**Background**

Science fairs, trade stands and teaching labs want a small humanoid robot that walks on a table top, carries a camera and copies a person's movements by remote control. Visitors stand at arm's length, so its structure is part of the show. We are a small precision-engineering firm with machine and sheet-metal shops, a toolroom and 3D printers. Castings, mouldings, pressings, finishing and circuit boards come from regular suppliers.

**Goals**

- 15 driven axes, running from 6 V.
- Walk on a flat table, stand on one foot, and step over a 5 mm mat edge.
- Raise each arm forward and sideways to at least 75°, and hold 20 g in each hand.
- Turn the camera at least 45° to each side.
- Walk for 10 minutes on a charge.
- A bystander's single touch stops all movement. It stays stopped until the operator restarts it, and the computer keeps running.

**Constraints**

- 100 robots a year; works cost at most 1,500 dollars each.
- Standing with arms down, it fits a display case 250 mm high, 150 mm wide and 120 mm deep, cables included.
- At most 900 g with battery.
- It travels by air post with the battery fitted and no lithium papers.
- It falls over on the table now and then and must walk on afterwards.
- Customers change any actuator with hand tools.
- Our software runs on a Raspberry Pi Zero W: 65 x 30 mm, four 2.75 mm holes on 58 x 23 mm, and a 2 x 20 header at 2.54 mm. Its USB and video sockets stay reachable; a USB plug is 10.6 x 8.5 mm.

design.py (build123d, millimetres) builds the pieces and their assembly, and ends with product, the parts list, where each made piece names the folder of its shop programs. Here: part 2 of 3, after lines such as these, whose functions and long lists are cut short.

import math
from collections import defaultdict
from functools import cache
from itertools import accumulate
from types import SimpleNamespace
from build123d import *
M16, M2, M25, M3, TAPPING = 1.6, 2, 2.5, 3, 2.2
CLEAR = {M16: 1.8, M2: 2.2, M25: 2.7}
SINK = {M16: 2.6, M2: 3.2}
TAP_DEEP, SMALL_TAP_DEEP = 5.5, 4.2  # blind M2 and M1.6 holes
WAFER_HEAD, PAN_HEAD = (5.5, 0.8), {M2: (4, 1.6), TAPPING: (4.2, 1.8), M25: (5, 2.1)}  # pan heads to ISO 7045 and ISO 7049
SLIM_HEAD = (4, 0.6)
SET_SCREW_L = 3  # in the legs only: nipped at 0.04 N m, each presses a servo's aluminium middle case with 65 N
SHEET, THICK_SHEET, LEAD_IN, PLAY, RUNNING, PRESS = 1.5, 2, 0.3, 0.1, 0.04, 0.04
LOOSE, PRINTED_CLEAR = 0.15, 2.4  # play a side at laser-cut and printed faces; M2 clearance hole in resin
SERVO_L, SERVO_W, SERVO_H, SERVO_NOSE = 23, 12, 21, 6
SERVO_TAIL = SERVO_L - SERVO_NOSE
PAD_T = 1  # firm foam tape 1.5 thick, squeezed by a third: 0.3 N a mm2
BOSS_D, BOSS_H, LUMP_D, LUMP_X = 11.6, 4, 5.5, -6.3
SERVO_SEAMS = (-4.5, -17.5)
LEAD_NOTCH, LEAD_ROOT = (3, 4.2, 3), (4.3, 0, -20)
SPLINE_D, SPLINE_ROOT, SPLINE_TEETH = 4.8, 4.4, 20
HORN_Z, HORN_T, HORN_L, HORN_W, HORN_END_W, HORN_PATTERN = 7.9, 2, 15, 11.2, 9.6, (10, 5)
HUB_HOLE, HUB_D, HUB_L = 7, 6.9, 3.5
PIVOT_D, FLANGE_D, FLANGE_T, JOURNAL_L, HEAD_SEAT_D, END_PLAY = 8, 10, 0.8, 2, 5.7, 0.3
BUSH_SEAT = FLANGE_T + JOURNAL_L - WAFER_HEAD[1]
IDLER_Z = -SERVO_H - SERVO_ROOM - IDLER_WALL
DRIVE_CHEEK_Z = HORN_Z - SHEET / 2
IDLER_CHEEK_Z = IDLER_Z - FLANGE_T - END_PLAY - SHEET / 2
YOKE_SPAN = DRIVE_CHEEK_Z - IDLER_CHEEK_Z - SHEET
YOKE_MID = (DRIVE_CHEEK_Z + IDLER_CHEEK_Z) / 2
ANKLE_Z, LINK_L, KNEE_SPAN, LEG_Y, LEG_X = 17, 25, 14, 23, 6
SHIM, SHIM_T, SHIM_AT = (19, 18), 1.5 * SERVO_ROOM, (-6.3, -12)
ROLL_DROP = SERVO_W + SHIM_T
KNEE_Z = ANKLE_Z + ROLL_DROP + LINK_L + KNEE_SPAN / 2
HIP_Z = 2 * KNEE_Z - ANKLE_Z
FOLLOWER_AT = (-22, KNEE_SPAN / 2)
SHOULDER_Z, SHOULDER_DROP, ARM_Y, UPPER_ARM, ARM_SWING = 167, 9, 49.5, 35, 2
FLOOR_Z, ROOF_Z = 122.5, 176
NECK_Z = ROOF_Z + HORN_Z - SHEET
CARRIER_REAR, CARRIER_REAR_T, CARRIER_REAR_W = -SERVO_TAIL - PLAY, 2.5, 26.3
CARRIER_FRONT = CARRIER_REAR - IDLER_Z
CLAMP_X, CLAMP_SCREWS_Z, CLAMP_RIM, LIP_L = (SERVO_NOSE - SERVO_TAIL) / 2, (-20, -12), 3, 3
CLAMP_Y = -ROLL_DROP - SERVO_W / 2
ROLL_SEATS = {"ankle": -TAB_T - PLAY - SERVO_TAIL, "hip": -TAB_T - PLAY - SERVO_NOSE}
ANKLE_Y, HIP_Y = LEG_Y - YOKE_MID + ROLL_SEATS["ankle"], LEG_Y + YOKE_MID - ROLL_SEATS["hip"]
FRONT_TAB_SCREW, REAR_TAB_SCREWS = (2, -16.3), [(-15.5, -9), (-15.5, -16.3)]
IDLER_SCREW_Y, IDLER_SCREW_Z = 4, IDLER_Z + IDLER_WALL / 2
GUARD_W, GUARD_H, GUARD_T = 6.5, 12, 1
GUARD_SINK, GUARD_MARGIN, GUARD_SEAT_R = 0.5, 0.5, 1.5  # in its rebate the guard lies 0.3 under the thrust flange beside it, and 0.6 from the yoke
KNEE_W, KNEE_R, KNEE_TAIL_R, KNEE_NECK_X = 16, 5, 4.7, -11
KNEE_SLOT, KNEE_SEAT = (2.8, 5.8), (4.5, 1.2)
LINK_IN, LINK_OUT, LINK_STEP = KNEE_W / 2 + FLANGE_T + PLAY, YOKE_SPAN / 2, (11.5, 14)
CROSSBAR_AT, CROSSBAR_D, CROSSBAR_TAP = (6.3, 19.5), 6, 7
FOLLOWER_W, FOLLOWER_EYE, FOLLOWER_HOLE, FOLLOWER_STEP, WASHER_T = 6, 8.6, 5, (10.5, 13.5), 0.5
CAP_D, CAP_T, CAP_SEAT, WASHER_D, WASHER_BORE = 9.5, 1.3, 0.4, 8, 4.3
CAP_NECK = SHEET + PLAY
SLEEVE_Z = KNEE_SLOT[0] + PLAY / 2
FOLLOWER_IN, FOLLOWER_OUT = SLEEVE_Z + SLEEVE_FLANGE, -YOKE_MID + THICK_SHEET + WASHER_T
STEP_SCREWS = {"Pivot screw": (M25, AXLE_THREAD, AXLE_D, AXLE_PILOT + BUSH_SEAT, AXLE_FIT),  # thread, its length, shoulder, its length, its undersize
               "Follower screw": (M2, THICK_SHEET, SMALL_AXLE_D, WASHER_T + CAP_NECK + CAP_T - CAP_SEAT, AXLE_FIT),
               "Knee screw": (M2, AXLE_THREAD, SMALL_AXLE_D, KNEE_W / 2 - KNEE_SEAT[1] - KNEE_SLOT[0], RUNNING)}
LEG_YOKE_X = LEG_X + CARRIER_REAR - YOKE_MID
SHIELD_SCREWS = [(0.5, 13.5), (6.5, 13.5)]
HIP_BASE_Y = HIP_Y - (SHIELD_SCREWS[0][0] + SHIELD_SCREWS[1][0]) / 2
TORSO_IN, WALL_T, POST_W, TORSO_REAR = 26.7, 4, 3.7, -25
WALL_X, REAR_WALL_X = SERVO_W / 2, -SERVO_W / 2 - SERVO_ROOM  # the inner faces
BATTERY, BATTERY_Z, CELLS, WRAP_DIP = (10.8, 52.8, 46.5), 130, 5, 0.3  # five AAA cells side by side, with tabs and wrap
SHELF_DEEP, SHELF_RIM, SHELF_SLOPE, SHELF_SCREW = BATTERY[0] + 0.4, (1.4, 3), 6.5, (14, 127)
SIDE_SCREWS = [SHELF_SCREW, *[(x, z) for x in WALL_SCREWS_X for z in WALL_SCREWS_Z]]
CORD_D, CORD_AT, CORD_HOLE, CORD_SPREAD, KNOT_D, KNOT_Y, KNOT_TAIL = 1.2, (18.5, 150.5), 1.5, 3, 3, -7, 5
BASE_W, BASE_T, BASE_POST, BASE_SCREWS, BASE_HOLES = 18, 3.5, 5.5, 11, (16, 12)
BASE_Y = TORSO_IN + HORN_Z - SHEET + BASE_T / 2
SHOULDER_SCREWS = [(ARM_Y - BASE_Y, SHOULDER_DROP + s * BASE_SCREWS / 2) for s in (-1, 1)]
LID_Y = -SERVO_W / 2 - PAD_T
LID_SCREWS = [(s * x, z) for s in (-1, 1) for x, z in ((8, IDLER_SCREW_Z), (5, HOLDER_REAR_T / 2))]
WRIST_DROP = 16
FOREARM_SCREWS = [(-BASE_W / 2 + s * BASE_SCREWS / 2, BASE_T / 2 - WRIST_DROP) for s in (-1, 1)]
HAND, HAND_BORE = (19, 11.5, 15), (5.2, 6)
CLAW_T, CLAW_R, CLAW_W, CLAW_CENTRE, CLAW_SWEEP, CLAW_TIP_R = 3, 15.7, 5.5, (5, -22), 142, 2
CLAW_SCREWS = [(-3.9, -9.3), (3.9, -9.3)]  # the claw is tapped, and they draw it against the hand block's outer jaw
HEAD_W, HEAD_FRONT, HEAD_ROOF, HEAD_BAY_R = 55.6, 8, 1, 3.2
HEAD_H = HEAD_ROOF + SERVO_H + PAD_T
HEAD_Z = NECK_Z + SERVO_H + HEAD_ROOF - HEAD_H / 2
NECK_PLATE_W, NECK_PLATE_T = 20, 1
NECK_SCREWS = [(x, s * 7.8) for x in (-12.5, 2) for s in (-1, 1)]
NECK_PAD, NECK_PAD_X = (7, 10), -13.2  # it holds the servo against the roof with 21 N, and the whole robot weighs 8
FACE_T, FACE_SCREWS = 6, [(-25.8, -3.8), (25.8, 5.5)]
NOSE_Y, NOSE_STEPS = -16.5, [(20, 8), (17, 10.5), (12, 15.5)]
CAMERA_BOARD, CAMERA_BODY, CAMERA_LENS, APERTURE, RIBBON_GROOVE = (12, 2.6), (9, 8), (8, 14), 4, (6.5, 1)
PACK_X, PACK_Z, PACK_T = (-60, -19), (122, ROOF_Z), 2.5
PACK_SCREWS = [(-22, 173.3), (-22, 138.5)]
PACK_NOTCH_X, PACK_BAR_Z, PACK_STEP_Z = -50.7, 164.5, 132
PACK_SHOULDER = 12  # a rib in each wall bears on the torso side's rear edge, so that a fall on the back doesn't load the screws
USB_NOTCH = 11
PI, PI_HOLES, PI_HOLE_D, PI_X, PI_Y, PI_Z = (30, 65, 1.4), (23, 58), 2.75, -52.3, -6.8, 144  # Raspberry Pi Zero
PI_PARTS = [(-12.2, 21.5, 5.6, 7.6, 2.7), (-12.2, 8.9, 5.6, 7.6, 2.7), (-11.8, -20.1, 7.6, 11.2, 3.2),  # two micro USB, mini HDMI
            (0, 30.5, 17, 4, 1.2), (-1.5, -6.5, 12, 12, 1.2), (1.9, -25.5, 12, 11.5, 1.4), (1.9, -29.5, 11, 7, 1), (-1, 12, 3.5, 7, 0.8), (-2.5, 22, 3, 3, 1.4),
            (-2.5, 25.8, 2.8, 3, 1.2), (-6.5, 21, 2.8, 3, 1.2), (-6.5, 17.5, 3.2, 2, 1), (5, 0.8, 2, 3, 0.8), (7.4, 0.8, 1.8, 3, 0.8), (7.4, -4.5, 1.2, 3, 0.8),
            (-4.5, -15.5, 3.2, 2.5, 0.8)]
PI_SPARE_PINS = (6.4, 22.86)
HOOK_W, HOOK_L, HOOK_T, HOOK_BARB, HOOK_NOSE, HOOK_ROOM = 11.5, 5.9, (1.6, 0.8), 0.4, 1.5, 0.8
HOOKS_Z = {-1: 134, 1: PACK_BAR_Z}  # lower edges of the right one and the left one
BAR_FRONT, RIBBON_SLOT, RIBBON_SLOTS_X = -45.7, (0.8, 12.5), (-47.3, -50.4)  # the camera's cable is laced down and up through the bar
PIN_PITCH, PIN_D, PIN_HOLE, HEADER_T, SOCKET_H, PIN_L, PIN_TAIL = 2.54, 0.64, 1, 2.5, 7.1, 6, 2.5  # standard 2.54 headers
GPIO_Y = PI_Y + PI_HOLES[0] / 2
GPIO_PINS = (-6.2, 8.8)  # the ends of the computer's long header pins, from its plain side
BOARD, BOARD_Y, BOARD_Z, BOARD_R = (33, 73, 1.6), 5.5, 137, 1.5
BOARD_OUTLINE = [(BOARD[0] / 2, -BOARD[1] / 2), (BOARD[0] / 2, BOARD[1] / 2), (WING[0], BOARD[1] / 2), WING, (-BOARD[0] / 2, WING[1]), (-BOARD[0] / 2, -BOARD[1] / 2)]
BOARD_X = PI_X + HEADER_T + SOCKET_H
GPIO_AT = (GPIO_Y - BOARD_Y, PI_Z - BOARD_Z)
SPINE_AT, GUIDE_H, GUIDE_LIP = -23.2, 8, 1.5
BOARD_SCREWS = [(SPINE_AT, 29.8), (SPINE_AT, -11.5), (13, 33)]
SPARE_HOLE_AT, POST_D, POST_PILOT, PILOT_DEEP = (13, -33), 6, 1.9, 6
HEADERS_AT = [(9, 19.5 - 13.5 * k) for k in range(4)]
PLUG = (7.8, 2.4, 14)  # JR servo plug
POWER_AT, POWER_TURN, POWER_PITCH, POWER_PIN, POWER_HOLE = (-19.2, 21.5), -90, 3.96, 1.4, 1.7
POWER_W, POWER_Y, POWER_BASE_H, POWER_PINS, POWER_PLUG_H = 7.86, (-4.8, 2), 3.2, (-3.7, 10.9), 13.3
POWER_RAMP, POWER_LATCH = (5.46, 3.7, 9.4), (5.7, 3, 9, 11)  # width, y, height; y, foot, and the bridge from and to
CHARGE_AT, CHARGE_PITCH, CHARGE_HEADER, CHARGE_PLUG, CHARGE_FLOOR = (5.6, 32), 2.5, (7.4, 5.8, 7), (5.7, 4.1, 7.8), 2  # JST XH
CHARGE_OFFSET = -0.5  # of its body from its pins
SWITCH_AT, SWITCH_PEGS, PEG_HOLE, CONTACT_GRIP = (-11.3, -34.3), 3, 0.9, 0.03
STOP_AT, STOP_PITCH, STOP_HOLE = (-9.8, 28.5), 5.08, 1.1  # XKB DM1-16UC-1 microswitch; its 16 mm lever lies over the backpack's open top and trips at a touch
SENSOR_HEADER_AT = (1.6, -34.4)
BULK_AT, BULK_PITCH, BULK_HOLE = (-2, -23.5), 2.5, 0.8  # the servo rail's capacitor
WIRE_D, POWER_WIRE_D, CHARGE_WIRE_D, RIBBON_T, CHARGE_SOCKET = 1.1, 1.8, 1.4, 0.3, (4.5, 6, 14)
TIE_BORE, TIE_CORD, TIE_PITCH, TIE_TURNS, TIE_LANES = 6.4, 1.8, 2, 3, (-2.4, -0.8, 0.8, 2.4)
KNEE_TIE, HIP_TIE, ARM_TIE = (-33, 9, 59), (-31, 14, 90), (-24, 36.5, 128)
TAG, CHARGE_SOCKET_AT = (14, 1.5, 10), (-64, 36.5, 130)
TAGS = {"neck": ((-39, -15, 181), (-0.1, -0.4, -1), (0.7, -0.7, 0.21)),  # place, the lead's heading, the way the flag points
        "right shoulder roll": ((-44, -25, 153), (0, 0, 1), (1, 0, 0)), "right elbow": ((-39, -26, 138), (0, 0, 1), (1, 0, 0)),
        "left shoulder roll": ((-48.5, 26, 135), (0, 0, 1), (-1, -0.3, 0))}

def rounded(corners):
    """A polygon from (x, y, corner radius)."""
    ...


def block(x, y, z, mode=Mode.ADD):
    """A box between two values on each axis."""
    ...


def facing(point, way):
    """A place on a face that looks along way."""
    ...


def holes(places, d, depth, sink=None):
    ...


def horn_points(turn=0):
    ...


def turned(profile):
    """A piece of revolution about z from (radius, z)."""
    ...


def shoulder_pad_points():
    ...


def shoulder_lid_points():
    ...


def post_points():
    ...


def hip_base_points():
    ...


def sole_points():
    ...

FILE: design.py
# Backpack

def snap_hook(side, low):
    """A hook at that edge of the computer, on a foot that steps the frame round its arm. It bends within the printed layers."""
    edge, root, catch = PI_Y + side * PI[0] / 2, PI_X + HOOK_L, PI_X - PI[2] - PLAY
    back, tip = (LOOSE + t for t in HOOK_T)
    high = (low, low + HOOK_W)

    def across(*offsets):
        return [edge + side * v for v in offsets]

    block((PACK_NOTCH_X, root + PACK_T), across(-HOOK_ROOM - PACK_T, back + (HOOK_ROOM + PACK_T) * (side > 0)), high)
    block((PI_X, root), across(LOOSE - HOOK_ROOM, back + HOOK_ROOM), high, Mode.SUBTRACT)
    arm = [(root, LOOSE), (catch, LOOSE), (catch, -HOOK_BARB), (catch - LEAD_IN, -HOOK_BARB), (catch - HOOK_NOSE, LOOSE), (catch - HOOK_NOSE, tip), (catch, tip), (root, back)]
    extrude(Plane.XY.offset(low) * rounded([(x, *across(v), 0) for x, v in arm]), HOOK_W)


@cache
def make_backpack_frame():
    """Origin on the shoulder axis. The right wall is notched for the computer's sockets; a guide on the left one holds the board beside its plugs.
    The spine lies between the two boards and bears the computer's edge under its sockets"""
    def height(*levels):
        return [z - SHOULDER_Z for z in levels]

    inner = TORSO_IN + THICK_SHEET
    bar = (PACK_NOTCH_X, PACK_NOTCH_X + PACK_T)
    notches = [(PI_Z + z - USB_NOTCH / 2, PI_Z + z + USB_NOTCH / 2) for _, z, *_ in PI_PARTS[:2]] + [(PACK_Z[0], PACK_STEP_Z)]
    with BuildPart() as part:
        for s in (-1, 1):
            block(PACK_X, (s * inner, s * (inner + PACK_T)), height(*PACK_Z))
            block((TORSO_REAR - PACK_SHOULDER, TORSO_REAR), (s * TORSO_IN, s * inner), height(*PACK_Z))
        for notch in notches:
            block((PACK_X[0], PACK_NOTCH_X), (-inner - PACK_T, -inner), height(*notch), Mode.SUBTRACT)
        block(bar, (-inner, inner), height(PACK_BAR_Z, ROOF_Z))
        block((PI_X, bar[0]), (PI_Y - PI[0] / 2, PI_Y + PI[0] / 2), height(PACK_BAR_Z, ROOF_Z))
        block((bar[1], BAR_FRONT), (-inner, PI_Y + PI[0] / 2), height(PACK_BAR_Z, ROOF_Z))
        block((PI_X, BOARD_X), [BOARD_Y + SPINE_AT + s * PACK_T / 2 for s in (-1, 1)], height(PACK_Z[0], ROOF_Z))
        for side, low in HOOKS_Z.items():
            snap_hook(side, low - SHOULDER_Z)
        block((PI_X, BOARD_X), [GPIO_Y + s * (PIN_PITCH + LEAD_IN) for s in (-1, 1)], height(PACK_BAR_Z, PI_Z + 10 * PIN_PITCH + LEAD_IN), Mode.SUBTRACT)
        for x in RIBBON_SLOTS_X:
            block((x - RIBBON_SLOT[0] / 2, x + RIBBON_SLOT[0] / 2), (PI_Y - RIBBON_SLOT[1] / 2, PI_Y + RIBBON_SLOT[1] / 2), height(PACK_BAR_Z, ROOF_Z), Mode.SUBTRACT)
        posts = [(BOARD_Y + y, BOARD_Z + z - SHOULDER_Z) for y, z in BOARD_SCREWS]
        with BuildSketch(Plane.YZ.offset(bar[0])):
            with Locations(*posts):
                Circle(POST_D / 2)
        extrude(amount=BOARD_X - bar[0])
        with BuildSketch(Plane.YZ.offset(PI_X)):
            with Locations((PI_Y, PI_Z + PI_HOLES[1] / 2 - SHOULDER_Z)), GridLocations(PI_HOLES[0], 0, 2, 1):
                Circle(PI_HOLE_D / 2 - LOOSE)
        extrude(amount=-PI[2] - LEAD_IN)
        chamfer(part.edges().filter_by(GeomType.CIRCLE).group_by(Axis.X)[0], LEAD_IN)
        edge, slot, guide = BOARD_Y + BOARD[0] / 2, (BOARD_X - LOOSE, BOARD_X + BOARD[2] + LOOSE), height(PACK_Z[0], PACK_Z[0] + GUIDE_H)
        block((slot[0] - PACK_T, slot[1] + PACK_T), (edge - GUIDE_LIP, inner), guide)
        block(slot, (BOARD_Y, edge + 2 * LOOSE), guide, Mode.SUBTRACT)
        chamfer([e for e in part.edges().filter_by(Axis.Y).group_by(Axis.Z)[0] if slot[0] - PLAY < e.center().X < slot[1] + PLAY], 2 * LEAD_IN)
        holes([facing((BOARD_X, y, z), (1, 0, 0)) for y, z in posts], POST_PILOT, PILOT_DEEP)
        holes([facing((x, s * (inner + PACK_T), z - SHOULDER_Z), (0, s, 0)) for x, z in PACK_SCREWS for s in (-1, 1)], PRINTED_CLEAR, PACK_T)
    return part.part


def pin_grid(centre, columns, rows, pitch=PIN_PITCH):
    return [(centre[0] + (i - (columns - 1) / 2) * pitch, centre[1] + (j - (rows - 1) / 2) * pitch) for j in range(rows) for i in range(columns)]


@cache
def make_driver_board():
    """The bare board; its parts face the torso."""
    with BuildPart() as part:
        with BuildSketch():
            add(rounded([(x, y, BOARD_R) for x, y in BOARD_OUTLINE]))
            with Locations(*BOARD_SCREWS, SPARE_HOLE_AT):
                Circle(CLEAR[M25] / 2, mode=Mode.SUBTRACT)
            with Locations(*pin_grid(GPIO_AT, 2, 20), *pin_grid(CHARGE_AT, 2, 1, CHARGE_PITCH), *pin_grid(SENSOR_HEADER_AT, 6, 1),
                           *[p for at in HEADERS_AT for p in pin_grid(at, 3, 4)]):
                Circle(PIN_HOLE / 2, mode=Mode.SUBTRACT)
            for points, hole in ((pin_grid(SWITCH_AT, 2, 1, SWITCH_PEGS), PEG_HOLE), (pin_grid(STOP_AT, 3, 1, STOP_PITCH), STOP_HOLE),
                                 (pin_grid(POWER_AT, 1, 2, POWER_PITCH), POWER_HOLE), (pin_grid(BULK_AT, 2, 1, BULK_PITCH), BULK_HOLE)):
                with Locations(*points):
                    Circle(hole / 2, mode=Mode.SUBTRACT)
        extrude(amount=BOARD[2])
    return part.part


# Bought parts

def pins(points, d, low, high, mode=Mode.ADD):
    with Locations(*[(x, y, (low + high) / 2) for x, y in points]):
        Cylinder(d / 2, high - low, mode=mode)


def spline():
    """The servo's 20-tooth output spline."""
    with BuildSketch(mode=Mode.PRIVATE) as sketch:
        Polygon(*[Vector((SPLINE_ROOT if k % 2 else SPLINE_D) / 2, 0).rotate(Axis.Z, k * 180 / SPLINE_TEETH) for k in range(2 * SPLINE_TEETH)], align=None)
    return sketch.sketch


@cache
def make_servo_case():
    middle = (SERVO_NOSE - SERVO_TAIL) / 2
    with BuildPart() as part:
        with BuildSketch():
            with Locations((middle, 0)):
                RectangleRounded(SERVO_L, SERVO_W, 1)
        extrude(amount=-SERVO_H)
        with BuildSketch():
            Circle(BOSS_D / 2)
            SlotCenterPoint((0.5 * LUMP_X, 0), (LUMP_X, 0), LUMP_D)
        extrude(amount=BOSS_H)
        with BuildSketch(*[Plane.XY.offset(z) for z in SERVO_SEAMS]):
            with Locations((middle, 0)):
                Rectangle(SERVO_L + 1, SERVO_W + 1)
                RectangleRounded(SERVO_L - 0.4, SERVO_W - 0.4, 0.8, mode=Mode.SUBTRACT)
        extrude(amount=0.3, mode=Mode.SUBTRACT)
        block((SERVO_NOSE - LEAD_NOTCH[0], SERVO_NOSE), (-LEAD_NOTCH[1] / 2, LEAD_NOTCH[1] / 2), (-SERVO_H, LEAD_NOTCH[2] - SERVO_H), Mode.SUBTRACT)
        holes([facing((middle + i * (SERVO_L / 2 - 2), j * (SERVO_W / 2 - 2), -SERVO_H), (0, 0, -1)) for i in (-1, 1) for j in (-1, 1)], 2.4, 0.6)
        holes([(0, 0, BOSS_H)], SPLINE_D + RUNNING, 2 * BOSS_H)
    return part.part


@cache
def make_servo_output():
    with BuildPart() as part:
        pins([(0, 0)], SPLINE_D, -BOSS_H, HORN_Z - HUB_L)
        extrude(Plane.XY.offset(HORN_Z - HUB_L) * spline(), HUB_L)
        holes([(0, 0, HORN_Z)], M2, TAP_DEEP)
    return part.part


@cache
def make_horn():
    """Origin on the face that lies on the cheek."""
    x, y = HORN_L / 2, HORN_END_W / 2
    with BuildPart() as part:
        with BuildSketch() as sketch:
            with BuildLine():
                for s in (-1, 1):
                    ThreePointArc((-x, s * y), (0, s * HORN_W / 2), (x, s * y))
                    Line((s * x, -y), (s * x, y))
            make_face()
            fillet(sketch.vertices(), 1.5)
        extrude(amount=HORN_T)
        pins([(0, 0)], HUB_D, -HUB_L, 0)
        chamfer(part.edges().sort_by(Axis.Z)[0], LEAD_IN)
        extrude(spline(), -HUB_L, mode=Mode.SUBTRACT)
        holes([(0, 0, HORN_T)], CLEAR[M2], HORN_T, SINK[M2])
        holes([(x, y, HORN_T) for x, y in horn_points()], M16, HORN_T)
    return part.part


def screw(profile, top, cross):
    """A screw from its half section, with a cross recess in its head."""
    with BuildPart() as part:
        add(turned(profile))
        with BuildSketch(Plane.XY.offset(top)):
            Rectangle(cross, cross / 4)
            Rectangle(cross / 4, cross)
        extrude(amount=-cross / 4.5, mode=Mode.SUBTRACT)
    return part.part


@cache
def make_sunk_screw(d, length):
    r, head = d / 2, SINK[d] / 2 - 0.1
    return screw([(0, 0), (0, -length), (r - 0.2, -length), (r, 0.2 - length), (r, r - head - 0.1), (head, -0.1), (head, 0)], 0, 1.2 * head)


def shank(d, length):
    return [(0, -length), (d / 2 - 0.2, -length), (d / 2, 0.2 - length)]


def flat_head(d, high):
    return [(d / 2, 0), (d / 2, high - 0.2), (d / 2 - 0.2, high), (0, high)]


def pan_head(d, high):
    return [(d / 2, 0), (d / 2, 0.45 * high), (0.425 * d, 0.8 * high), (0.29 * d, high), (0, high)]


@cache
def make_slim_screw(length):
    return screw([*shank(M2, length), (M2 / 2, 0), *flat_head(*SLIM_HEAD)], SLIM_HEAD[1], 2)


@cache
def make_pan_screw(d, length):
    return screw([*shank(d, length), (d / 2, 0), *pan_head(*PAN_HEAD[d])], PAN_HEAD[d][1], 0.55 * PAN_HEAD[d][0])


@cache
def make_step_screw(name):
    """A shoulder screw. The knee's has a small pan head."""
    thread, thread_l, axle, axle_l, fit = STEP_SCREWS[name]
    head, r = pan_head(*PAN_HEAD[M2]) if name == "Knee screw" else flat_head(*WAFER_HEAD), (axle - fit) / 2
    return screw([*shank(thread, axle_l + thread_l), (thread / 2, -axle_l), (r, -axle_l), (r, 0), *head], head[-1][1], 2.4)


@cache
def make_set_screw():
    with BuildPart() as part:
        pins([(0, 0)], M3, -SET_SCREW_L, 0)
        chamfer(part.edges().sort_by(Axis.Z)[0], 0.35)
        with BuildSketch():
            RegularPolygon(0.75, 6, major_radius=False)
        extrude(amount=-1.2, mode=Mode.SUBTRACT)
    return part.part


@cache
def make_washer():
    return turned([(WASHER_BORE / 2, 0), (WASHER_D / 2, 0), (WASHER_D / 2, WASHER_T), (WASHER_BORE / 2, WASHER_T)])


@cache
def make_pad(size, thick):
    """A foam pad as squeezed, or a shim as peeled. Origin on the face that it sticks to."""
    with BuildPart() as part:
        Box(*size, thick, align=(Align.CENTER, Align.CENTER, Align.MAX))
    return part.part


@cache
def make_battery():
    """The wrap dips between the cells."""
    thick, wide, high = BATTERY
    pitch = (wide - thick) / (CELLS - 1)
    with BuildPart() as part:
        with BuildSketch():
            SlotOverall(wide, thick, rotation=90)
        extrude(amount=high)
        fillet(part.edges().filter_by(Axis.Z, reverse=True), 1.2)
        with BuildSketch():
            with GridLocations(thick + 2 * (pitch - WRAP_DIP), pitch, 2, CELLS - 1):
                Circle(pitch)
        extrude(amount=high, mode=Mode.SUBTRACT)
    return part.part


@cache
def make_battery_cord():
    """An elastic loop through two chamfered holes in each cheek, knotted in front; its two strands press the pack with about 6 N. Origin between the holes."""
    bow = WALL_X + WALL_T + BATTERY[0] + CORD_D / 2 - PLAY - CORD_AT[0]
    end, hole, strand = TORSO_IN + THICK_SHEET - CORD_HOLE / 2, CORD_SPREAD / 2, CORD_D / 2 + PLAY / 2
    half = [(0, end, hole), (0, TORSO_IN - 0.6, hole), (bow, BATTERY[1] / 2 - 2.8, strand)]
    knot = Vector(bow + (KNOT_D - CORD_D) / 2, KNOT_Y, 0)
    with BuildPart() as part:
        with BuildLine() as path:
            for s in (-1, 1):
                FilletPolyline(*[(x, y, s * z) for x, y, z in half], *[(x, -y, s * z) for x, y, z in half[::-1]], radius=1.5)
                ThreePointArc((0, s * end, hole), (0, s * (end + hole), 0), (0, s * end, -hole))
        with BuildSketch(Plane((bow, 0, strand), z_dir=(0, 1, 0))):
            Circle(CORD_D / 2)
        sweep(path=path.line)
        with Locations(knot):
            Sphere(KNOT_D / 2)
        with Locations(facing(knot, (0.2, 1, -0.8)), facing(knot, (0.2, -1, -0.6))):
            Cylinder(CORD_D / 2, KNOT_TAIL, align=(Align.CENTER, Align.CENTER, Align.MIN))
    return part.part


@cache
def make_computer():
    """Origin in the middle of its plain side, which faces +z."""
    with BuildPart() as part:
        with BuildSketch():
            RectangleRounded(*PI[:2], 3)
            with GridLocations(*PI_HOLES, 2, 2):
                Circle(PI_HOLE_D / 2, mode=Mode.SUBTRACT)
            with Locations(*pin_grid((PI_HOLES[0] / 2, 0), 2, 20), *pin_grid(PI_SPARE_PINS, 2, 2)):
                Circle(PIN_HOLE / 2, mode=Mode.SUBTRACT)
        extrude(amount=-PI[2])
        for x, y, wide, long, high in PI_PARTS:
            block((x - wide / 2 - 0.7 * (x < -10), x + wide / 2), (y - long / 2, y + long / 2), (-PI[2] - high, -PI[2]))
        for x, y, wide, long, high in PI_PARTS[:3]:
            block((x - wide, x + wide / 4), (y - long / 2 + 0.4, y + long / 2 - 0.4), (0.4 - PI[2] - high, -0.4 - PI[2]), Mode.SUBTRACT)
    return part.part


@cache
def make_gpio_socket():
    with BuildPart() as part:
        block((-PIN_PITCH, PIN_PITCH), (-10 * PIN_PITCH, 10 * PIN_PITCH), (-SOCKET_H, 0))
        pins(pin_grid((0, 0), 2, 20), PIN_D, 0, PIN_TAIL)
        pins(pin_grid((0, 0), 2, 20), PIN_D - CONTACT_GRIP, -SOCKET_H, PIN_L + 0.5 - SOCKET_H, Mode.SUBTRACT)
    return part.part


@cache
def make_gpio_header():
    """Its strip lies on the computer's parts side, and its long pins pass through. Origin on the computer's plain side."""
    with BuildPart() as part:
        block((-PIN_PITCH, PIN_PITCH), (-10 * PIN_PITCH, 10 * PIN_PITCH), (-PI[2] - HEADER_T, -PI[2]))
        pins(pin_grid((0, 0), 2, 20), PIN_D, *GPIO_PINS)
    return part.part


@cache
def make_pin_header(columns, rows):
    with BuildPart() as part:
        Box(columns * PIN_PITCH, rows * PIN_PITCH, HEADER_T, align=(Align.CENTER, Align.CENTER, Align.MIN))
        pins(pin_grid((0, 0), columns, rows), PIN_D, -PIN_TAIL, HEADER_T + PIN_L)
    return part.part


@cache
def make_servo_plug():
    """Two chamfered edges mark its way round."""
    with BuildPart() as part:
        Box(*PLUG, align=(Align.CENTER, Align.CENTER, Align.MIN))
        chamfer(part.edges().filter_by(Axis.Z).group_by(Axis.Y)[-1], 0.6)
        pins(pin_grid((0, 0), 3, 1), PIN_D - CONTACT_GRIP, 0, PIN_L + 0.5, Mode.SUBTRACT)
    return part.part


@cache
def make_power_socket():
    """Origin between its pins; pin 1 is at -x. The ramp keys the plug."""
    wide, outside, high = POWER_RAMP
    with BuildPart() as part:
        block((-POWER_W / 2, POWER_W / 2), POWER_Y, (0, POWER_BASE_H))
        block((-wide / 2, wide / 2), (POWER_Y[1], outside), (0, high))
        pins(pin_grid((0, 0), 2, 1, POWER_PITCH), POWER_PIN, *POWER_PINS)
    return part.part


@cache
def make_power_plug():
    """Its latch reaches over the socket's ramp."""
    outside, foot, *bridge = POWER_LATCH
    latch = (-POWER_RAMP[0] / 2, POWER_RAMP[0] / 2)
    with BuildPart() as part:
        block((-POWER_W / 2, POWER_W / 2), (POWER_Y[0], POWER_Y[1] - PLAY), (0, POWER_PLUG_H))
        block(latch, (0, outside), bridge)
        block(latch, (POWER_RAMP[1] + PLAY, outside), (foot, POWER_PLUG_H))
        pins(pin_grid((0, 0), 2, 1, POWER_PITCH), POWER_PIN - CONTACT_GRIP, 0, POWER_PINS[1] - POWER_BASE_H + 0.5, Mode.SUBTRACT)
    return part.part


def keyed_plug(grow, low, high, mode=Mode.ADD):
    """The charging plug's body and its key."""
    x, y = CHARGE_PLUG[0] / 2 + grow, CHARGE_PLUG[1] / 2 + grow
    with Locations((0, CHARGE_OFFSET)):
        block((-x, x), (-y, y), (low, high), mode)
        block((-1 - grow, 1 + grow), (0, CHARGE_HEADER[1] / 2), (low, high), mode)


@cache
def make_charging_header():
    with BuildPart() as part:
        with Locations((0, CHARGE_OFFSET)):
            Box(*CHARGE_HEADER, align=(Align.CENTER, Align.CENTER, Align.MIN))
        keyed_plug(PLAY, CHARGE_FLOOR, CHARGE_HEADER[2], Mode.SUBTRACT)
        pins(pin_grid((0, 0), 2, 1, CHARGE_PITCH), PIN_D, -PIN_TAIL, PIN_L)
    return part.part


@cache
def make_charging_plug():
    with BuildPart() as part:
        keyed_plug(0, 0, CHARGE_PLUG[2])
        pins(pin_grid((0, 0), 2, 1, CHARGE_PITCH), PIN_D - CONTACT_GRIP, 0, PIN_L, Mode.SUBTRACT)
    return part.part


@cache
def make_camera():
    with BuildPart() as part:
        for size, high in (CAMERA_BOARD, CAMERA_BODY):
            Box(size, size, high, align=(Align.CENTER, Align.CENTER, Align.MIN))
        pins([(0, 0)], CAMERA_LENS[0], 0, CAMERA_LENS[1])
        holes([(0, 0, CAMERA_LENS[1])], APERTURE - 1, 0.5)
    return part.part


@cache
def make_lead_tie():
    """Wound round a bundle. Origin in its middle."""
    high = TIE_PITCH * TIE_TURNS
    with BuildPart() as part:
        with BuildLine():
            coil = Helix(TIE_PITCH, high, (TIE_BORE + TIE_CORD) / 2, (0, 0, -high / 2))
        with BuildSketch(Plane(coil @ 0, z_dir=coil % 0)):
            Circle(TIE_CORD / 2)
        sweep(is_frenet=True)
    return part.part


@cache
def make_lead_tag():
    """Tape folded over a lead, which runs along z through the origin."""
    wide, thick, high = TAG
    with BuildPart() as part:
        with BuildSketch():
            SlotOverall(3 * WIRE_D + thick - WIRE_D, thick)
            with Locations((wide / 2 - 2 * WIRE_D, 0)):
                Rectangle(wide - 2 * WIRE_D, thick - WIRE_D)
            SlotOverall(3 * WIRE_D, WIRE_D, mode=Mode.SUBTRACT)
        extrude(amount=high / 2, both=True)
    return part.part

@cache
def make_charging_socket():
    """Origin in its mouth; the wires enter from +z."""
    with BuildPart() as part:
        Box(*CHARGE_SOCKET, align=(Align.CENTER, Align.CENTER, Align.MIN))
        block((-1.5, 1.5), (-2.3, 2.3), (0, PIN_L), Mode.SUBTRACT)
        pins(pin_grid((0, 0), 1, 2), PIN_D, 1, PIN_L)
    return part.part


# Putting it together

X, Y, Z = Vector(1, 0, 0), Vector(0, 1, 0), Vector(0, 0, 1)
SIDES = {"right": -1, "left": 1}
SERVO_KINDS = {"Servo": {"rated": 0.12, "peak": 0.34, "speed": 400}, "Leg servo": {"rated": 0.2, "peak": 0.6, "speed": 300}}
STALL_AMPS, PACK_OHMS = {"Servo": 0.8, "Leg servo": 1.05}, 0.2
places, bodies = defaultdict(list), defaultdict(list, torso=[])
joints, drives, loops, joins, servos = [], [], [], [], {}


def frame(origin, x, z):
    return Location(Plane(origin, x, z))


def point(place, *local):
    return [round(v, 3) for v in (place * Pos(*local)).position]


def way(place, local):
    return [round(v, 5) for v in (place * Pos(local)).position - place.position]


def put(piece, body, place):
    """Places one more copy of a piece on a body, and gives its name."""
    places[piece].append(place)
    bodies[body].append(f"{piece}-{len(places[piece])}")
    return bodies[body][-1]


def step(copies, place=None, local=Z, travel=70):
    """A step of the order: the copies come from that way of the place."""
    copies = [copies] if isinstance(copies, str) else copies
    return {"put": copies, "from": way(place, local), "travel": travel} if place else {"put": copies}


def group(name, steps, place, local, travel=70):
    return [{"group": name, "steps": steps}, step("@" + name, place, local, travel)]


def hooked(name, steps, place, off, local, travel=70):
    """A group that comes in beside its place, and then slides a bush and its cheek together."""
    return [{"group": name, "steps": steps}, {"put": ["@" + name], "path": [way(place, off * (JOURNAL_L + 1)), way(place, local * travel)]}]


def screws(piece, body, place, points, local=Z):
    """Screws with their heads at these points of a place, driven from one way."""
    return step([put(piece, body, place * facing(p, local)) for p in points], place, local)


def bush(body, place):
    return [step(put("Pivot bush", body, place), place), screws("Pivot screw", body, place, [(0, 0, BUSH_SEAT)])]


def hinge(name, on, moves, place, axis, span=None, **more):
    joints.append({"name": name, "type": "hinge", "on": on, "moves": moves, "at": point(place, 0, 0, 0), "axis": axis, **({"range": list(span)} if span else {}), **more})


def servo(name, case_body, output_body, place, horn_turn=0, kind="Servo"):
    """A servo with its horn. fit(cheek) gives the steps that screw the horn to its cheek; lock is the centre screw."""
    pair = [put(f"{kind} case", case_body, place), put(f"{kind} output", output_body, place)]
    seat = place * Pos(0, 0, HORN_Z) * Rot(0, 0, horn_turn)
    horn = [step(put("Horn", output_body, seat), seat), screws("Screw M1.6x3.5", output_body, seat, [(x, y, -SHEET) for x, y in horn_points()], -Z)]
    drives.append({"joint": name, "by": pair, **SERVO_KINDS[kind]})
    servos[name] = SimpleNamespace(kind=kind, pair=pair, place=place, body=case_body, fit=lambda cheek: [step(cheek), *horn],
                                   lock=screws("Screw M2x5", output_body, seat, [(0, 0, HORN_T)]))
    return servos[name]


def yoke_cheek(piece, body, drive, inward, up, z, points):
    """A flat cheek in its place beside a servo, and the step that screws it to the yoke's base."""
    origin = Vector(point(drive.place, 0, 0, z))
    place = frame(origin, inward, inward.cross(up))
    outward = Vector(way(drive.place, Z * math.copysign(1, z)))
    face = round(outward.dot(inward.cross(up)))
    return put(piece, body, place), screws("Screw M2x5", body, place, [(x, y, face * SHEET / 2) for x, y in points], Z * face)


def half_leg(side, part, middle, hand):
    """A carrier with its two servos, and the parallelogram from it to the knee.
    middle: the leg's middle plane at the knee, y away from the carrier. hand: 1 if the driven side is +z."""
    carrier, knee, links = f"{side} {part}", f"{side} knee", f"{side} {'shin' if part == 'ankle' else 'thigh'}"
    follower = f"{links} follower"
    axis = middle * Pos(0, -KNEE_SPAN / 2 - LINK_L, 0)
    home = axis * Pos(0, 0, -hand * YOKE_MID)
    out, outward = Z * hand, Rot(0, 0, 0) if hand > 0 else Rot(180, 0, 0)

    def at(x, y, z):
        return x, y, hand * z

    pitch = servo(links, carrier, links, home * outward, kind="Leg servo")
    roll = servo(f"{carrier} roll", carrier, f"{side} foot" if part == "ankle" else "torso",
                 home * frame(at(CARRIER_REAR, -ROLL_DROP, ROLL_SEATS[part]), -out if part == "ankle" else out, -X), kind="Leg servo")
    guard = home * frame(at(CARRIER_FRONT - GUARD_SINK, 0, IDLER_SCREW_Z), out, X)
    shim = put("Servo shim", carrier, home * frame(at(SHIM_AT[0], -SERVO_W / 2, SHIM_AT[1]), X, Y))
    joins.append([shim, pitch.pair[0], "glue"])
    idler_screws = [(s * IDLER_SCREW_Y, hand * IDLER_SCREW_Z) for s in (-1, 1)]
    boxed = [step(put(f"Carrier front {side}", carrier, home)), step(roll.pair, home, -X),
             *group(f"{links} servo", [step(pitch.pair), step(shim, home, -Y)], home, -X),
             step(put("Idler bar", carrier, pitch.place * Pos(0, 0, IDLER_SCREW_Z)), home, -out),
             step(put("Lead guard", carrier, guard), guard),
             screws("Screw M2x6", carrier, home, [(CARRIER_FRONT - GUARD_SINK + GUARD_T, y, z) for y, z in idler_screws], X),
             step(put(f"Carrier rear {side}", carrier, home), home, -X),
             screws("Screw M2x6", carrier, home, [(CARRIER_REAR - CARRIER_REAR_T, y, z) for y, z in idler_screws], -X),
             step(put("Carrier side", carrier, home * Pos(at(0, 0, THICK_SHEET / 2))), home, out),
             screws("Screw M2x4", carrier, home, [at(x, y, THICK_SHEET) for x, y in (FRONT_TAB_SCREW, *REAR_TAB_SCREWS)], out),
             screws("Set screw", carrier, home, [at(CLAMP_X, CLAMP_Y - SET_SCREW_L, z) for z in CLAMP_SCREWS_Z], -Y),
             *bush(carrier, pitch.place * facing((0, 0, IDLER_Z), -Z)), *bush(carrier, roll.place * facing((0, 0, IDLER_Z), -Z))]

    ear = axis * Pos(*FOLLOWER_AT, 0) * (Rot(0, 0, 0) if hand > 0 else Rot(0, 180, 0))
    cap = ear * Pos(0, 0, FOLLOWER_OUT)
    eye, sleeve = put("Follower", follower, ear), put("Knee sleeve", follower, ear * Pos(0, LINK_L, SLEEVE_Z))
    journal, washer = put("Follower bush", carrier, cap), put("Washer", carrier, cap * Pos(0, 0, -WASHER_T))
    joins.extend([[sleeve, eye, "press"], [washer, journal, "press"]])
    knee_pivots = [middle * facing((0, -KNEE_SPAN / 2, s * KNEE_W / 2), Z * s) for s in (-1, 1)]
    bar = axis * Pos(*CROSSBAR_AT, 0)
    steps = [*bush(knee, knee_pivots[0]), *bush(knee, knee_pivots[1]),
             *group(follower, [step(eye), step(sleeve, ear, -Z), step(journal, ear), step(washer, ear, -Z)], middle, -X),
             screws("Knee screw", knee, ear, [(0, LINK_L, KNEE_W / 2 - KNEE_SEAT[1])]),
             *group(carrier, boxed, ear, -Z),
             screws("Follower screw", carrier, cap, [(0, 0, CAP_NECK + CAP_T - CAP_SEAT)]),
             *group(links, [*pitch.fit(put(f"Drive link {side}", links, axis)), step(put("Crossbar", links, bar), bar, -out),
                            screws("Crossbar screw", links, bar, [at(0, 0, LINK_IN + SHEET)], out)], axis, out),
             pitch.lock, step(put(f"Idler link {side}", links, axis), axis, -out),
             screws("Crossbar screw", links, bar, [at(0, 0, -LINK_IN - SHEET)], -out)]
    return SimpleNamespace(steps=steps, roll=roll, axis=axis, knee=axis * Pos(0, LINK_L, 0), ear=ear, tail=ear * Pos(0, LINK_L, 0))


def leg(side):
    s = SIDES[side]
    middle = frame((LEG_X, s * LEG_Y, KNEE_Z), X, -Y)
    knee = put("Knee", f"{side} knee", middle)
    lower, upper = half_leg(side, "ankle", middle, -s), half_leg(side, "hip", middle * Rot(180, 0, 0), -s)

    foot, inward = f"{side} foot", Y * -s
    sole = Pos(0, s * ANKLE_Y, 0)
    uprights = {end: put(f"{end} upright {side}", foot, frame((LEG_YOKE_X + sign * YOKE_SPAN / 2, s * ANKLE_Y, ANKLE_Z), inward, X * -s)) for end, sign in (("Front", 1), ("Rear", -1))}
    front, front_screws = yoke_cheek("Front shield", "torso", upper.roll, inward, Z, IDLER_CHEEK_Z, SHIELD_SCREWS)
    rear, rear_screws = yoke_cheek("Rear shield", "torso", upper.roll, inward, Z, DRIVE_CHEEK_Z, SHIELD_SCREWS)
    steps = [step(knee), *lower.steps, *upper.steps,
             *group(f"{side} rear upright", lower.roll.fit(uprights["Rear"]), sole, -X), lower.roll.lock, step(uprights["Front"], sole, X),
             step(put(f"Foot {side}", foot, sole), sole, -Z), screws("Screw M2x5", foot, sole, [(x, -s * y, 0) for x, y in sole_points()], -Z),
             *group(f"{side} rear shield", upper.roll.fit(rear), sole, -X), upper.roll.lock]

    hinge(f"{side} hip roll", "torso", f"{side} hip", upper.roll.place, [s, 0, 0], (-10, 30), after={f"{other} hip roll": 10 for other in SIDES if other != side})  # the legs sway together
    hinge(f"{side} thigh", f"{side} hip", f"{side} thigh", upper.axis, [0, -1, 0], (0, 60))
    hinge(f"{side} upper knee", f"{side} thigh", f"{side} knee", upper.knee, [0, 1, 0])
    hinge(f"{side} thigh follower", f"{side} hip", f"{side} thigh follower", upper.ear, [0, -1, 0])
    hinge(f"{side} lower knee", f"{side} knee", f"{side} shin", lower.knee, [0, 1, 0])
    hinge(f"{side} shin", f"{side} shin", f"{side} ankle", lower.axis, [0, -1, 0], (0, 60))
    hinge(f"{side} shin follower", f"{side} ankle", f"{side} shin follower", lower.ear, [0, 1, 0])
    hinge(f"{side} ankle roll", f"{side} ankle", foot, lower.roll.place, [-s, 0, 0], (-25, 25))
    for links, half in (("thigh", upper), ("shin", lower)):
        loops.append({"between": [f"{side} {links} follower", f"{side} knee"], "at": point(half.tail, 0, 0, 0), "axis": [0, 1, 0]})
    return [step(front, sole, X), front_screws, *hooked(f"{side} leg", steps, sole, -X, -Z), rear_screws]


def arm(side):
    s = SIDES[side]
    shoulder, upper, forearm = f"{side} shoulder", f"{side} upper arm", f"{side} forearm"
    swung = Pos(0, 0, SHOULDER_Z) * Rot(0, -ARM_SWING, 0)
    inward, up = Y * -s, Vector(way(swung, Z))
    pitch = servos[f"{shoulder} pitch"]
    holder = swung * frame((YOKE_MID, s * ARM_Y, -SHOULDER_DROP - UPPER_ARM / 2), Z * s, -X)
    roll = servo(f"{shoulder} roll", upper, shoulder, swung * frame((YOKE_MID, s * ARM_Y, -SHOULDER_DROP), Z, -X))
    elbow = servo(f"{side} elbow", upper, forearm, swung * frame((YOKE_MID, s * ARM_Y, -SHOULDER_DROP - UPPER_ARM), -Z, -X), 90)
    lid = holder * frame((0, LID_Y, 0), X, -Y)
    base = swung * frame((0, s * (BASE_Y - BASE_T / 2), 0), X, Y * s)
    wrist = swung * Pos(0, s * (ARM_Y + BASE_W / 2), -SHOULDER_DROP - UPPER_ARM - WRIST_DROP) * Rot(0, 0, 90 + 90 * s)
    cheeks = {(end, yoke): yoke_cheek(f"{end} {yoke} cheek", body, drive, inward, up, z, points)
              for yoke, body, drive, points in (("shoulder", shoulder, roll, SHOULDER_SCREWS), ("forearm", forearm, elbow, FOREARM_SCREWS))
              for end, z in (("Front", IDLER_CHEEK_Z), ("Rear", DRIVE_CHEEK_Z))}
    block_name, claw = put("Hand block", forearm, wrist), put("Claw", forearm, wrist * Rot(90, 0, 0))
    hand = [step(block_name), step(claw, wrist, -Z), screws("Screw M2x10", forearm, wrist, [(x, -HAND[1] / 2, z) for x, z in CLAW_SCREWS], -Y),
            step(put("Yoke base", forearm, wrist), wrist), screws("Screw M1.6x4", forearm, wrist, [(x, y, SHEET) for x, y in horn_points()]),
            step(cheeks["Front", "forearm"][0], swung, X), cheeks["Front", "forearm"][1]]
    cover, pad = put("Arm lid", upper, lid), put("Arm pad", upper, lid * Pos(0, -SERVO_H / 2, 0))
    joins.append([pad, cover, "glue"])
    steps = [step(put("Arm holder", upper, holder)), step(roll.pair, lid), step(elbow.pair, lid), *group(f"{side} arm lid", [step(cover), step(pad, lid, -Z)], lid, Z),
             screws("Screw M1.6x4", upper, lid, [(x, y, SHEET) for x, y in LID_SCREWS])]
    for yoke, drive in (("shoulder", roll), ("forearm", elbow)):
        steps += [*bush(upper, drive.place * facing((0, 0, IDLER_Z), -Z)), *group(f"{side} rear {yoke} cheek", drive.fit(cheeks["Rear", yoke][0]), swung, -X), drive.lock]
    steps += [*hooked(f"{side} hand", hand, swung, X, -Z), cheeks["Rear", "forearm"][1]]

    hinge(f"{shoulder} pitch", "torso", shoulder, pitch.place, [0, -1, 0], (-90 - ARM_SWING, 90 - ARM_SWING))
    hinge(f"{shoulder} roll", shoulder, upper, roll.place, way(swung, X * s), (0, 90))
    hinge(f"{side} elbow", upper, forearm, elbow.place, way(swung, X * s), (-60, 60), after={f"{shoulder} roll": 45})  # hanging, the hand meets the hip
    tools.append({"on": claw, "at": point(wrist, 0, 0, CLAW_CENTRE[1]), "payload_kg": 0.02})  # estimate
    return [*group(f"{shoulder} base", pitch.fit(put("Yoke base", shoulder, base)), base, Z), pitch.lock,
            step(cheeks["Front", "shoulder"][0], swung, X), cheeks["Front", "shoulder"][1], *hooked(f"{side} arm", steps, base, -X, Z), cheeks["Rear", "shoulder"][1]]


def torso():
    here, floor, roof = Location(), Pos(0, 0, FLOOR_Z), Pos(0, 0, ROOF_Z - SHEET)
    rear = frame((REAR_WALL_X, 0, SHOULDER_Z), -Y, -X)
    steps = [step(put("Bottom plate", "torso", floor)),
             step([put("Torso wall", "torso", frame((WALL_X, 0, SHOULDER_Z), Y, X)), put("Rear wall", "torso", rear)], here),
             screws("Screw M2x5", "torso", floor, [(x, y, 0) for x, y in post_points()], -Z),
             step(put("Battery shelf", "torso", floor * Pos(WALL_X + WALL_T, 0, SHEET)), here)]
    steps[1:1] = [step([put("Hip base", "torso", Pos(LEG_YOKE_X, s * HIP_BASE_Y, FLOOR_Z)) for s in (-1, 1)], here, -Z),
                  screws("Screw M2x6", "torso", floor, [(x, y, SHEET) for x, y in hip_base_points()])]
    for side, s in SIDES.items():
        place = frame((0, s * TORSO_IN, SHOULDER_Z), Z, Y * s)
        drive = servo(f"{side} shoulder pitch", "torso", f"{side} shoulder", place, 90 - s * ARM_SWING)
        places["Servo output"][-1] = place * Rot(0, 0, -s * ARM_SWING)
        steps += [step(drive.pair, place), step(put("Torso side", "torso", frame((0, s * (TORSO_IN + THICK_SHEET / 2), SHOULDER_Z), X, -Y)), place),
                  screws("Screw M2x6", "torso", here, [(x, s * (TORSO_IN + THICK_SHEET), z) for x, z in SIDE_SCREWS], Y * s)]
    lid = rear * Pos(0, 0, WALL_T)
    cover, pads = put("Shoulder lid", "torso", lid), [put("Shoulder pad", "torso", lid * Pos(x, y, 0)) for x, y in shoulder_pad_points()]
    joins.extend([pad, cover, "glue"] for pad in pads)
    steps += [*group("shoulder lid", [step(cover), step(pads, lid, -Z)], lid, Z), screws("Screw M2x5", "torso", lid, [(x, y, SHEET) for x, y in shoulder_lid_points()])]
    neck = servo("neck", "head", "torso", frame((0, 0, NECK_Z), X, -Z))
    steps += [*group("roof", neck.fit(put("Top plate", "torso", roof)), here, Z), screws("Screw M2x5", "torso", roof, [(x, y, SHEET) for x, y in post_points()])]
    hinge("neck", "torso", "head", neck.place, [0, 0, 1], (-60, 60))
    return steps


def head():
    """Built round its servo and set on the horn; the centre screw is driven up through the torso."""
    place, neck = Pos(0, 0, HEAD_Z), servos["neck"]
    face, floor = place * frame((HEAD_FRONT, 0, 0), Y, X), neck.place * Pos(0, 0, PAD_T)
    inside = [step(put("Face plate", "head", face)), step(put("Camera", "head", face * Pos(NOSE_Y, 0, 0)), face, -Z)]
    plate, pad = put("Neck plate", "head", floor), put("Neck pad", "head", floor * Pos(NECK_PAD_X, 0, 0))
    joins.append([pad, plate, "glue"])
    steps = [step(put("Head", "head", place)), step(neck.pair, floor), *group("neck plate", [step(plate), step(pad, floor, -Z)], floor, Z),
             screws("Screw M1.6x4", "head", floor, [(x, y, NECK_PLATE_T) for x, y in NECK_SCREWS]),
             *group("face", inside, face, Z), screws("Slim screw M2x10", "head", face, [(y, z, FACE_T) for y, z in FACE_SCREWS])]
    return [*group("head", steps, place, Z), neck.lock]


BOARD_PLACE = frame((BOARD_X, BOARD_Y, BOARD_Z), Y, X)
LEG_LEADS = ("ankle roll", "hip roll", "thigh", "shin")
CHANNELS = ["neck", "right shoulder pitch", "left shoulder pitch", None,
            *[f"{side} {name}" for names in (("shoulder roll", "elbow"), LEG_LEADS) for side in ("left", "right") for name in names]]
CHANNEL_AT = [p for at in HEADERS_AT for p in pin_grid(at, 1, 4)[::-1]]


def backpack():
    here, under, top = Location(), BOARD_PLACE, BOARD_PLACE * Pos(0, 0, BOARD[2])
    board, socket = put("Driver board", "torso", under), put("GPIO socket", "torso", under * Pos(*GPIO_AT, 0))
    headers = [put("Servo header", "torso", top * Pos(*at, 0)) for at in HEADERS_AT]
    power = top * Pos(*POWER_AT, 0) * Rot(0, 0, POWER_TURN)
    inlet, computer = put("Power socket", "torso", power), put("Computer", "torso", frame((PI_X, PI_Y, PI_Z), Y, X))
    header = put("GPIO header", "torso", frame((PI_X, GPIO_Y, PI_Z), Y, X))  # its pins leave the computer's plain side, and so keep their numbers in the socket
    shell = put("Backpack frame", "torso", Pos(0, 0, SHOULDER_Z))
    joins.extend([[header, computer, "solder"], [computer, shell, "snap"]])
    plugs = {put("Servo plug", "torso", top * Pos(*at, HEADER_T)): headers[k // 4] for k, at in enumerate(CHANNEL_AT) if CHANNELS[k]}
    plugs[put("Power plug", "torso", power * Pos(0, 0, POWER_BASE_H))] = inlet
    charging = put("Charging header", "torso", top * Pos(*CHARGE_AT, 0))
    plugs[put("Charging plug", "torso", top * Pos(*CHARGE_AT, CHARGE_FLOOR))] = charging
    joins.extend([part, board, "solder"] for part in (socket, inlet, charging, *headers))
    joins.extend([*pair, "press"] for pair in (*plugs.items(), (header, socket)))  # plugged in: sprung contacts grip square pins
    soldered = [step(board), step(socket, under, -Z), step([*headers, inlet, charging], under)]
    steps = [step(shell), *group("driver", soldered, here, -Z, 90),
             screws("Board screw", "torso", top, [(*at, 0) for at in BOARD_SCREWS]), *group("computer", [step(computer), step(header, under, -Z)], under, -Z),
             *[step(plug, under) for plug in plugs]]
    wall = TORSO_IN + THICK_SHEET + PACK_T
    return [*group("backpack", steps, here, -X), *[screws("Slim screw M2x5", "torso", here, [(x, s * wall, z) for x, z in PACK_SCREWS], Y * s) for s in (-1, 1)]]


def battery():
    pack = put("Battery", "torso", Pos(WALL_X + WALL_T + BATTERY[0] / 2, 0, BATTERY_Z))
    cord = put("Battery cord", "torso", Pos(CORD_AT[0], 0, CORD_AT[1]))
    joins.extend([cord, side, "tie"] for side in ("Torso side-1", "Torso side-2"))
    joins.append([pack, "Battery shelf-1", "rests"])  # it is lifted over the rim and drawn out under the cord
    return [{"put": [pack], "path": [[0, 0, SHELF_RIM[1] + 1], [70, 0, 0]]}, {"put": [cord], "in_place": "tied"}]


def run(body, side, *rows):
    """Points of a cable's way on one body, given for the left side: (point, heading, across), the last two where they matter."""
    return [(body, *[Vector(x, side * y, z) for x, y, z in (row if isinstance(row[0], tuple) else (row,))]) for row in rows]


def wires(route, d, finishes, end_pitch=None):
    """Wires side by side along a route. They lie flat through its bends, and twist evenly to each across that is given."""
    spots, headings = [row[1] for row in route], []
    for k, row in enumerate(route):
        chords = [b - a for a, b in zip(spots[k - 1:k + 1], spots[k:k + 2])] if len(row) == 2 else [row[2]]
        headings.append(sum((c / c.dot(c) for c in chords), Vector()).normalized())

    def square(v, heading):
        return (v - heading * v.dot(heading)).normalized()

    across, last = [square(route[0][3], headings[0])], 0
    for k in range(1, len(route)):
        middle = (headings[k - 1] + headings[k]).normalized()
        across.append(square(across[-1] - middle * 2 * across[-1].dot(middle), headings[k]))
        if len(route[k]) == 4:
            wanted = square(route[k][3], headings[k])
            twist = math.degrees(math.atan(across[k].cross(wanted).dot(headings[k]) / (across[k].dot(wanted) or 1e-9)))
            along = [*accumulate((b - a).length for a, b in zip(spots[last:k], spots[last + 1:k + 1]))]
            for n, length in enumerate(along, last + 1):
                across[n] = across[n].rotate(Axis((0, 0, 0), headings[n]), twist * length / along[-1])
            last = k
    pitches = [d] * (len(route) - 1) + [end_pitch or d]
    for n, finish in enumerate(finishes[::1 if across[-1].dot(route[-1][3]) > 0 else -1]):
        lane = n - (len(finishes) - 1) / 2
        cables.append({"d": d, "finish": finish, "through": [[row[0], [round(v, 2) for v in row[1] + side * lane * pitch], [round(v, 3) for v in heading]]
                                                             for row, heading, side, pitch in zip(route, headings, across, pitches)]})


def servo_lead(name, heading, route, side):
    """From the notch in the servo's case to its plug, which it reaches from that side."""
    drive, (y, z) = servos[name], CHANNEL_AT[CHANNELS.index(name)]
    start = Vector(point(drive.place, *LEAD_ROOT))
    plug = Vector(point(BOARD_PLACE, y, z, BOARD[2] + HEADER_T + PLUG[2]))
    offset, *arrival = ((4.8, -7, 0), (0, 1, 0), (0.5, 0, 0.8)) if side < 0 else ((4.5, 5, -4), (0, -0.7, 0.7), (0.3, 0.7, 0.7))
    hook = [("torso", plug + Vector(offset), *map(Vector, arrival)), ("torso", plug - X * 0.5, -X, Y)]
    wires([(drive.body, start, Vector(way(drive.place, Vector(heading))), Vector(way(drive.place, Y))), *route, *hook], WIRE_D, SERVO_WIRES, PIN_PITCH)


def row_z(name):
    return BOARD_Z + CHANNEL_AT[CHANNELS.index(name)][1]


def through_tie(body, side, tie, lane, heading=(0, 0, 1)):
    x, y, z = tie
    return run(body, side, *[((x + k * heading[0], y + TIE_LANES[lane], z + k * heading[2]), heading, (1, 0, 0)) for k in (-3.5, 3.5)])


def through_tag(name):
    if name not in TAGS:
        return []
    at, heading, flag = map(Vector, TAGS[name])
    return [("torso", at + heading.normalized() * k * TAG[2] / 2, heading, flag) for k in (-1, 1)]


def leg_leads(side):
    s, ankle, knee, hip = SIDES[side], f"{side} ankle", f"{side} knee", f"{side} hip"
    forward, back, upright = (1, 0, 0), (-1, 0, 0), (0, 0, 1)
    ways = {"ankle roll": ((1, 0, 0), [*run(ankle, s, ((3, 3.2, 17.5), back, upright), ((-13, 3.2, 21), (-1, 0, 0.5), (0.5, 0, 1))), *run(knee, s, (-29, 5, 40)),
                                       *through_tie(knee, s, KNEE_TIE, 0)]),
            "hip roll": ((1, 0, 0.25), run(hip, s, ((5.3, 14.45, 105.5), back, upright), ((0, 14.4, 110), (-0.1, -0.1, 1), forward), ((-4, 9.5, 113), (-0.7, -0.7, -0.1)),
                                             (-15, 5, 107), (-19, 4, 92), (-22, 6, 81), (-28.5, 11.5, 80))),
            "thigh": ((1, 0, 0), run(hip, s, ((15, 32.5, HIP_Z - ROLL_DROP), forward, upright), (21, 27, 94), (19.5, 21.5, 89), ((11, 22, 84.3), (-1, 0.1, -0.25), (0, 1, 0)), (-10, 23, 79.5), (-25, 19, 79.5))),
            "shin": ((1, 0, 0), [*run(ankle, s, ((15, 13.5, ANKLE_Z + ROLL_DROP), forward, upright), (20, 18, 28), (19, 24, 32.5), ((11, 24.5, 38.3), (-1, -0.1, 0.3), (0, 1, 0)), (0, 23, 40.5)),
                                 *run(knee, s, ((-17, 22, 50.5), (-1, -0.1, 0.2), (0, 1, 0)), (-27, 19, 51), (-32.5, 14, 51)), *through_tie(knee, s, KNEE_TIE, 3)])}
    for lane, name in enumerate(LEG_LEADS):
        heading, route = ways[name]
        z = row_z(f"{side} {name}")
        if side == "right":
            inside = [(-41 + 3 * lane, 17 + lane, 105), (-37 + 3 * lane, 19 + lane, 121), (-33 + 2 * lane, 14 + lane, z + 13), (-23, 0, z + 3)]
        else:
            inside = [(-37 + 2 * lane, 19 + lane, 105), (-34 + 2 * lane, 24, z - 15), (-23.5, 24, z - 10)]
        servo_lead(f"{side} {name}", heading, [*route, *through_tie(hip, s, HIP_TIE, lane), *run("torso", s, *inside)], s)
    return [put("Lead tie", body, Pos(x, s * y, z)) for body, (x, y, z) in ((knee, KNEE_TIE), (hip, HIP_TIE))]


def arm_leads(side):
    s, upper = SIDES[side], f"{side} upper arm"
    ways = {"shoulder roll": run(upper, s, (10, 49, 169.5), ((2.5, 46.5, 174), (-1, -0.4, 0), (0, 1, 0)), (-4.5, 41.5, 169), ((-5.5, 39.5, 159), (-0.1, 0, -1), (1, 0, 0)), (-11, 38, 146)),
            "elbow": run(upper, s, ((11.5, 44, 112.5), (-0.1, -1, 0), (1, 0, 0.6)), (9, 38, 119), (9, 36, 138), (4, 34.5, 152), (-6, 34, 152.5), (-12, 35, 141))}
    for k, (name, route) in enumerate(ways.items()):
        z = row_z(f"{side} {name}")
        outside = through_tie("torso", s, ARM_TIE, 3 - 3 * k, (0, 0, -1)) if side == "left" else run("torso", s, (-17, 38.8 - 3 * k, 119 + 7 * k))
        under = run("torso", s, *{"left": ([(-30, 35, 110), (-42, 28, 110), (-48.5, 25.5, 122)], [(-28, 34.5, 115), (-34, 27.5, 114.5), (-35.5, 24.5, 123)]),
                                  "right": ([(-29, 35, 109), (-39, 28, 111), (-44, 25.5, 124)], [(-30, 34, 116), (-39, 27, 117), (-40, 25.5, 124)])}[side][k])
        inside = {"left": ([(-40, 25.5, 148), (-28, 24, 138.5)], [(-32, 24.5, 132), (-25, 24, 135)]),
                  "right": ([(-39, 24.5, 162), (-31, 23, 159), (-25, 17, 149), (-23, 2, z + 2)], [(-35, 24, 147), (-30, 15, 145), (-25, 2, z + 2)])}[side][k]
        servo_lead(f"{side} {name}", (1, 0, 0), [*route, *outside, *under, *through_tag(f"{side} {name}"), *run("torso", s, *inside)], s)
    name = f"{side} shoulder pitch"
    start = [((-6, 1.8, 170), (-1, 0, 0), (0, 0, 1)), (-16, 3, 174)]
    arch = {"left": [(-23.5, 4, 180), (-29.5, 7, 182.5), (-33.5, 8, 178.5), (-35, 17, 174.5), (-34, 23, 162), (-31, 24, 151), (-25, 24, row_z(name) - 9)],
            "right": [(-22, 4.5, 177), (-28, 5.5, 176.5), (-31, 4, 169), (-27.5, 3, 160), (-20.5, 1, row_z(name) - 3)]}[side]  # under the turning head and ahead of the stop's lever
    servo_lead(name, (-0.1, 0, -1), run("torso", s, *start, *arch), s)
    return [put("Lead tie", "torso", Pos(ARM_TIE))] if side == "left" else []


def leads():
    ties = [tie for side in SIDES for tie in (*leg_leads(side), *arm_leads(side))]
    servo_lead("neck", (-0.55, 0, -0.85), [*run("head", 1, (-3, 0, 208.5), (-15, -2, 210)), *run("torso", 1, (-29, -7, 204)), *through_tag("neck"),
                                           *run("torso", 1, (-33, -17, 169), (-25, -11, 167))], -1)
    tags = [put("Lead tag", "torso", frame(at, flag, heading)) for at, heading, flag in TAGS.values()]

    plug = point(BOARD_PLACE, *POWER_AT, BOARD[2] + POWER_BASE_H + POWER_PLUG_H - 0.5)
    top = BATTERY_Z + BATTERY[2]
    wires(run("torso", 1, ((16, 20, top - 0.2), (0, 0.55, 0.8), (1, 0, 0)), (16, 31, 181), (9, 48, 194), (-6, 48, 211), (-25, 39, 215), (-43, 32, 204), (-46, 25, 187), (-35, 21, 175), (-20, 16, 170),
              (-14.5, 0, 164), ((-16, -10, 160), (-0.5, -1, -0.2)), (tuple(plug), (-1, 0, 0), (0, 0, -1))), POWER_WIRE_D, ["#b3200f plastic", "black plastic"], POWER_PITCH)

    plug, (x, y, z) = point(BOARD_PLACE, *CHARGE_AT, BOARD[2] + CHARGE_FLOOR + CHARGE_PLUG[2] - 0.5), CHARGE_SOCKET_AT
    wires(run("torso", 1, (tuple(plug), (1, 0, 0), (0, 1, 0)), ((-26.5, 11.5, 174.3), (0, 0, 1)), ((-32, 12.5, 179.8), (-1, 0.25, 0.1)), (-48, 18, 181), (-62, 27, 175), (-64, 34, 159),
              ((x, y, z + CHARGE_SOCKET[2] - 0.5), (0, 0, -1), (0, 1, 0))), CHARGE_WIRE_D, ["white plastic", "black plastic"], PIN_PITCH)
    socket = put("Charging socket", "torso", Pos(CHARGE_SOCKET_AT))  # it hangs on its two crimped wires

    # The camera's flat cable rises from the face near the neck's axis and arches over the head in a free loop 88 long, which takes the turn as a gentle twist.
    groove, connector = HEAD_FRONT + RIBBON_GROOVE[1] / 2, (PI_X - PI[2] - 0.6, PI_Y, PI_Z + PI[1] / 2)
    (first, second), up, down, fold = RIBBON_SLOTS_X, (0, 0, 1), (0, 0, -1), RIBBON_GROOVE[1]
    wires([*run("head", 1, ((groove, NOSE_Y + CAMERA_BOARD[0] / 2, HEAD_Z), (0, 1, 0), up), ((groove, -fold, HEAD_Z), (0, 1, 0)), ((groove, 0, HEAD_Z + fold), up),
                ((groove, 0, HEAD_Z + HEAD_H / 2), up)),
           *run("torso", 1, ((-9, -2, 218), (-1, -0.12, 0)), ((-39, -6, 204), (-0.7, -0.07, -1)), ((first, PI_Y, ROOF_Z), down), ((first, PI_Y, PACK_BAR_Z), down),
                (((first + second) / 2, PI_Y, PACK_BAR_Z - 1.6), (-1, 0, 0)), ((second, PI_Y, PACK_BAR_Z), up), ((second, PI_Y, connector[2]), up),
                (((second + connector[0]) / 2, PI_Y, connector[2] + 2), (-1, 0, 0)), (connector, down, (0, 1, 0)))], RIBBON_T, ["#b86a1e plastic"])
    # Leads slide in their ties; the ties ride with the nearest link
    return [{"put": [copy], "in_place": "wound"} for copy in (*ties, *tags)] + [step(socket, Location(), -X)]


SERVO_WIRES = ["#e2641a plastic", "#b3200f plastic", "#3d1a0e plastic"]  # signal, plus, ground
tools, cables = [], []
order = [*torso(), *head(), *leg("right"), *leg("left"), *arm("right"), *arm("left"), *backpack(), *battery(), *leads()]


def copies(name, shape):
    return [place * shape for place in places[name]]


def made(material="aluminium 6061-T6", finish="polished aluminium"):
    return {"material": material, "finish": finish}
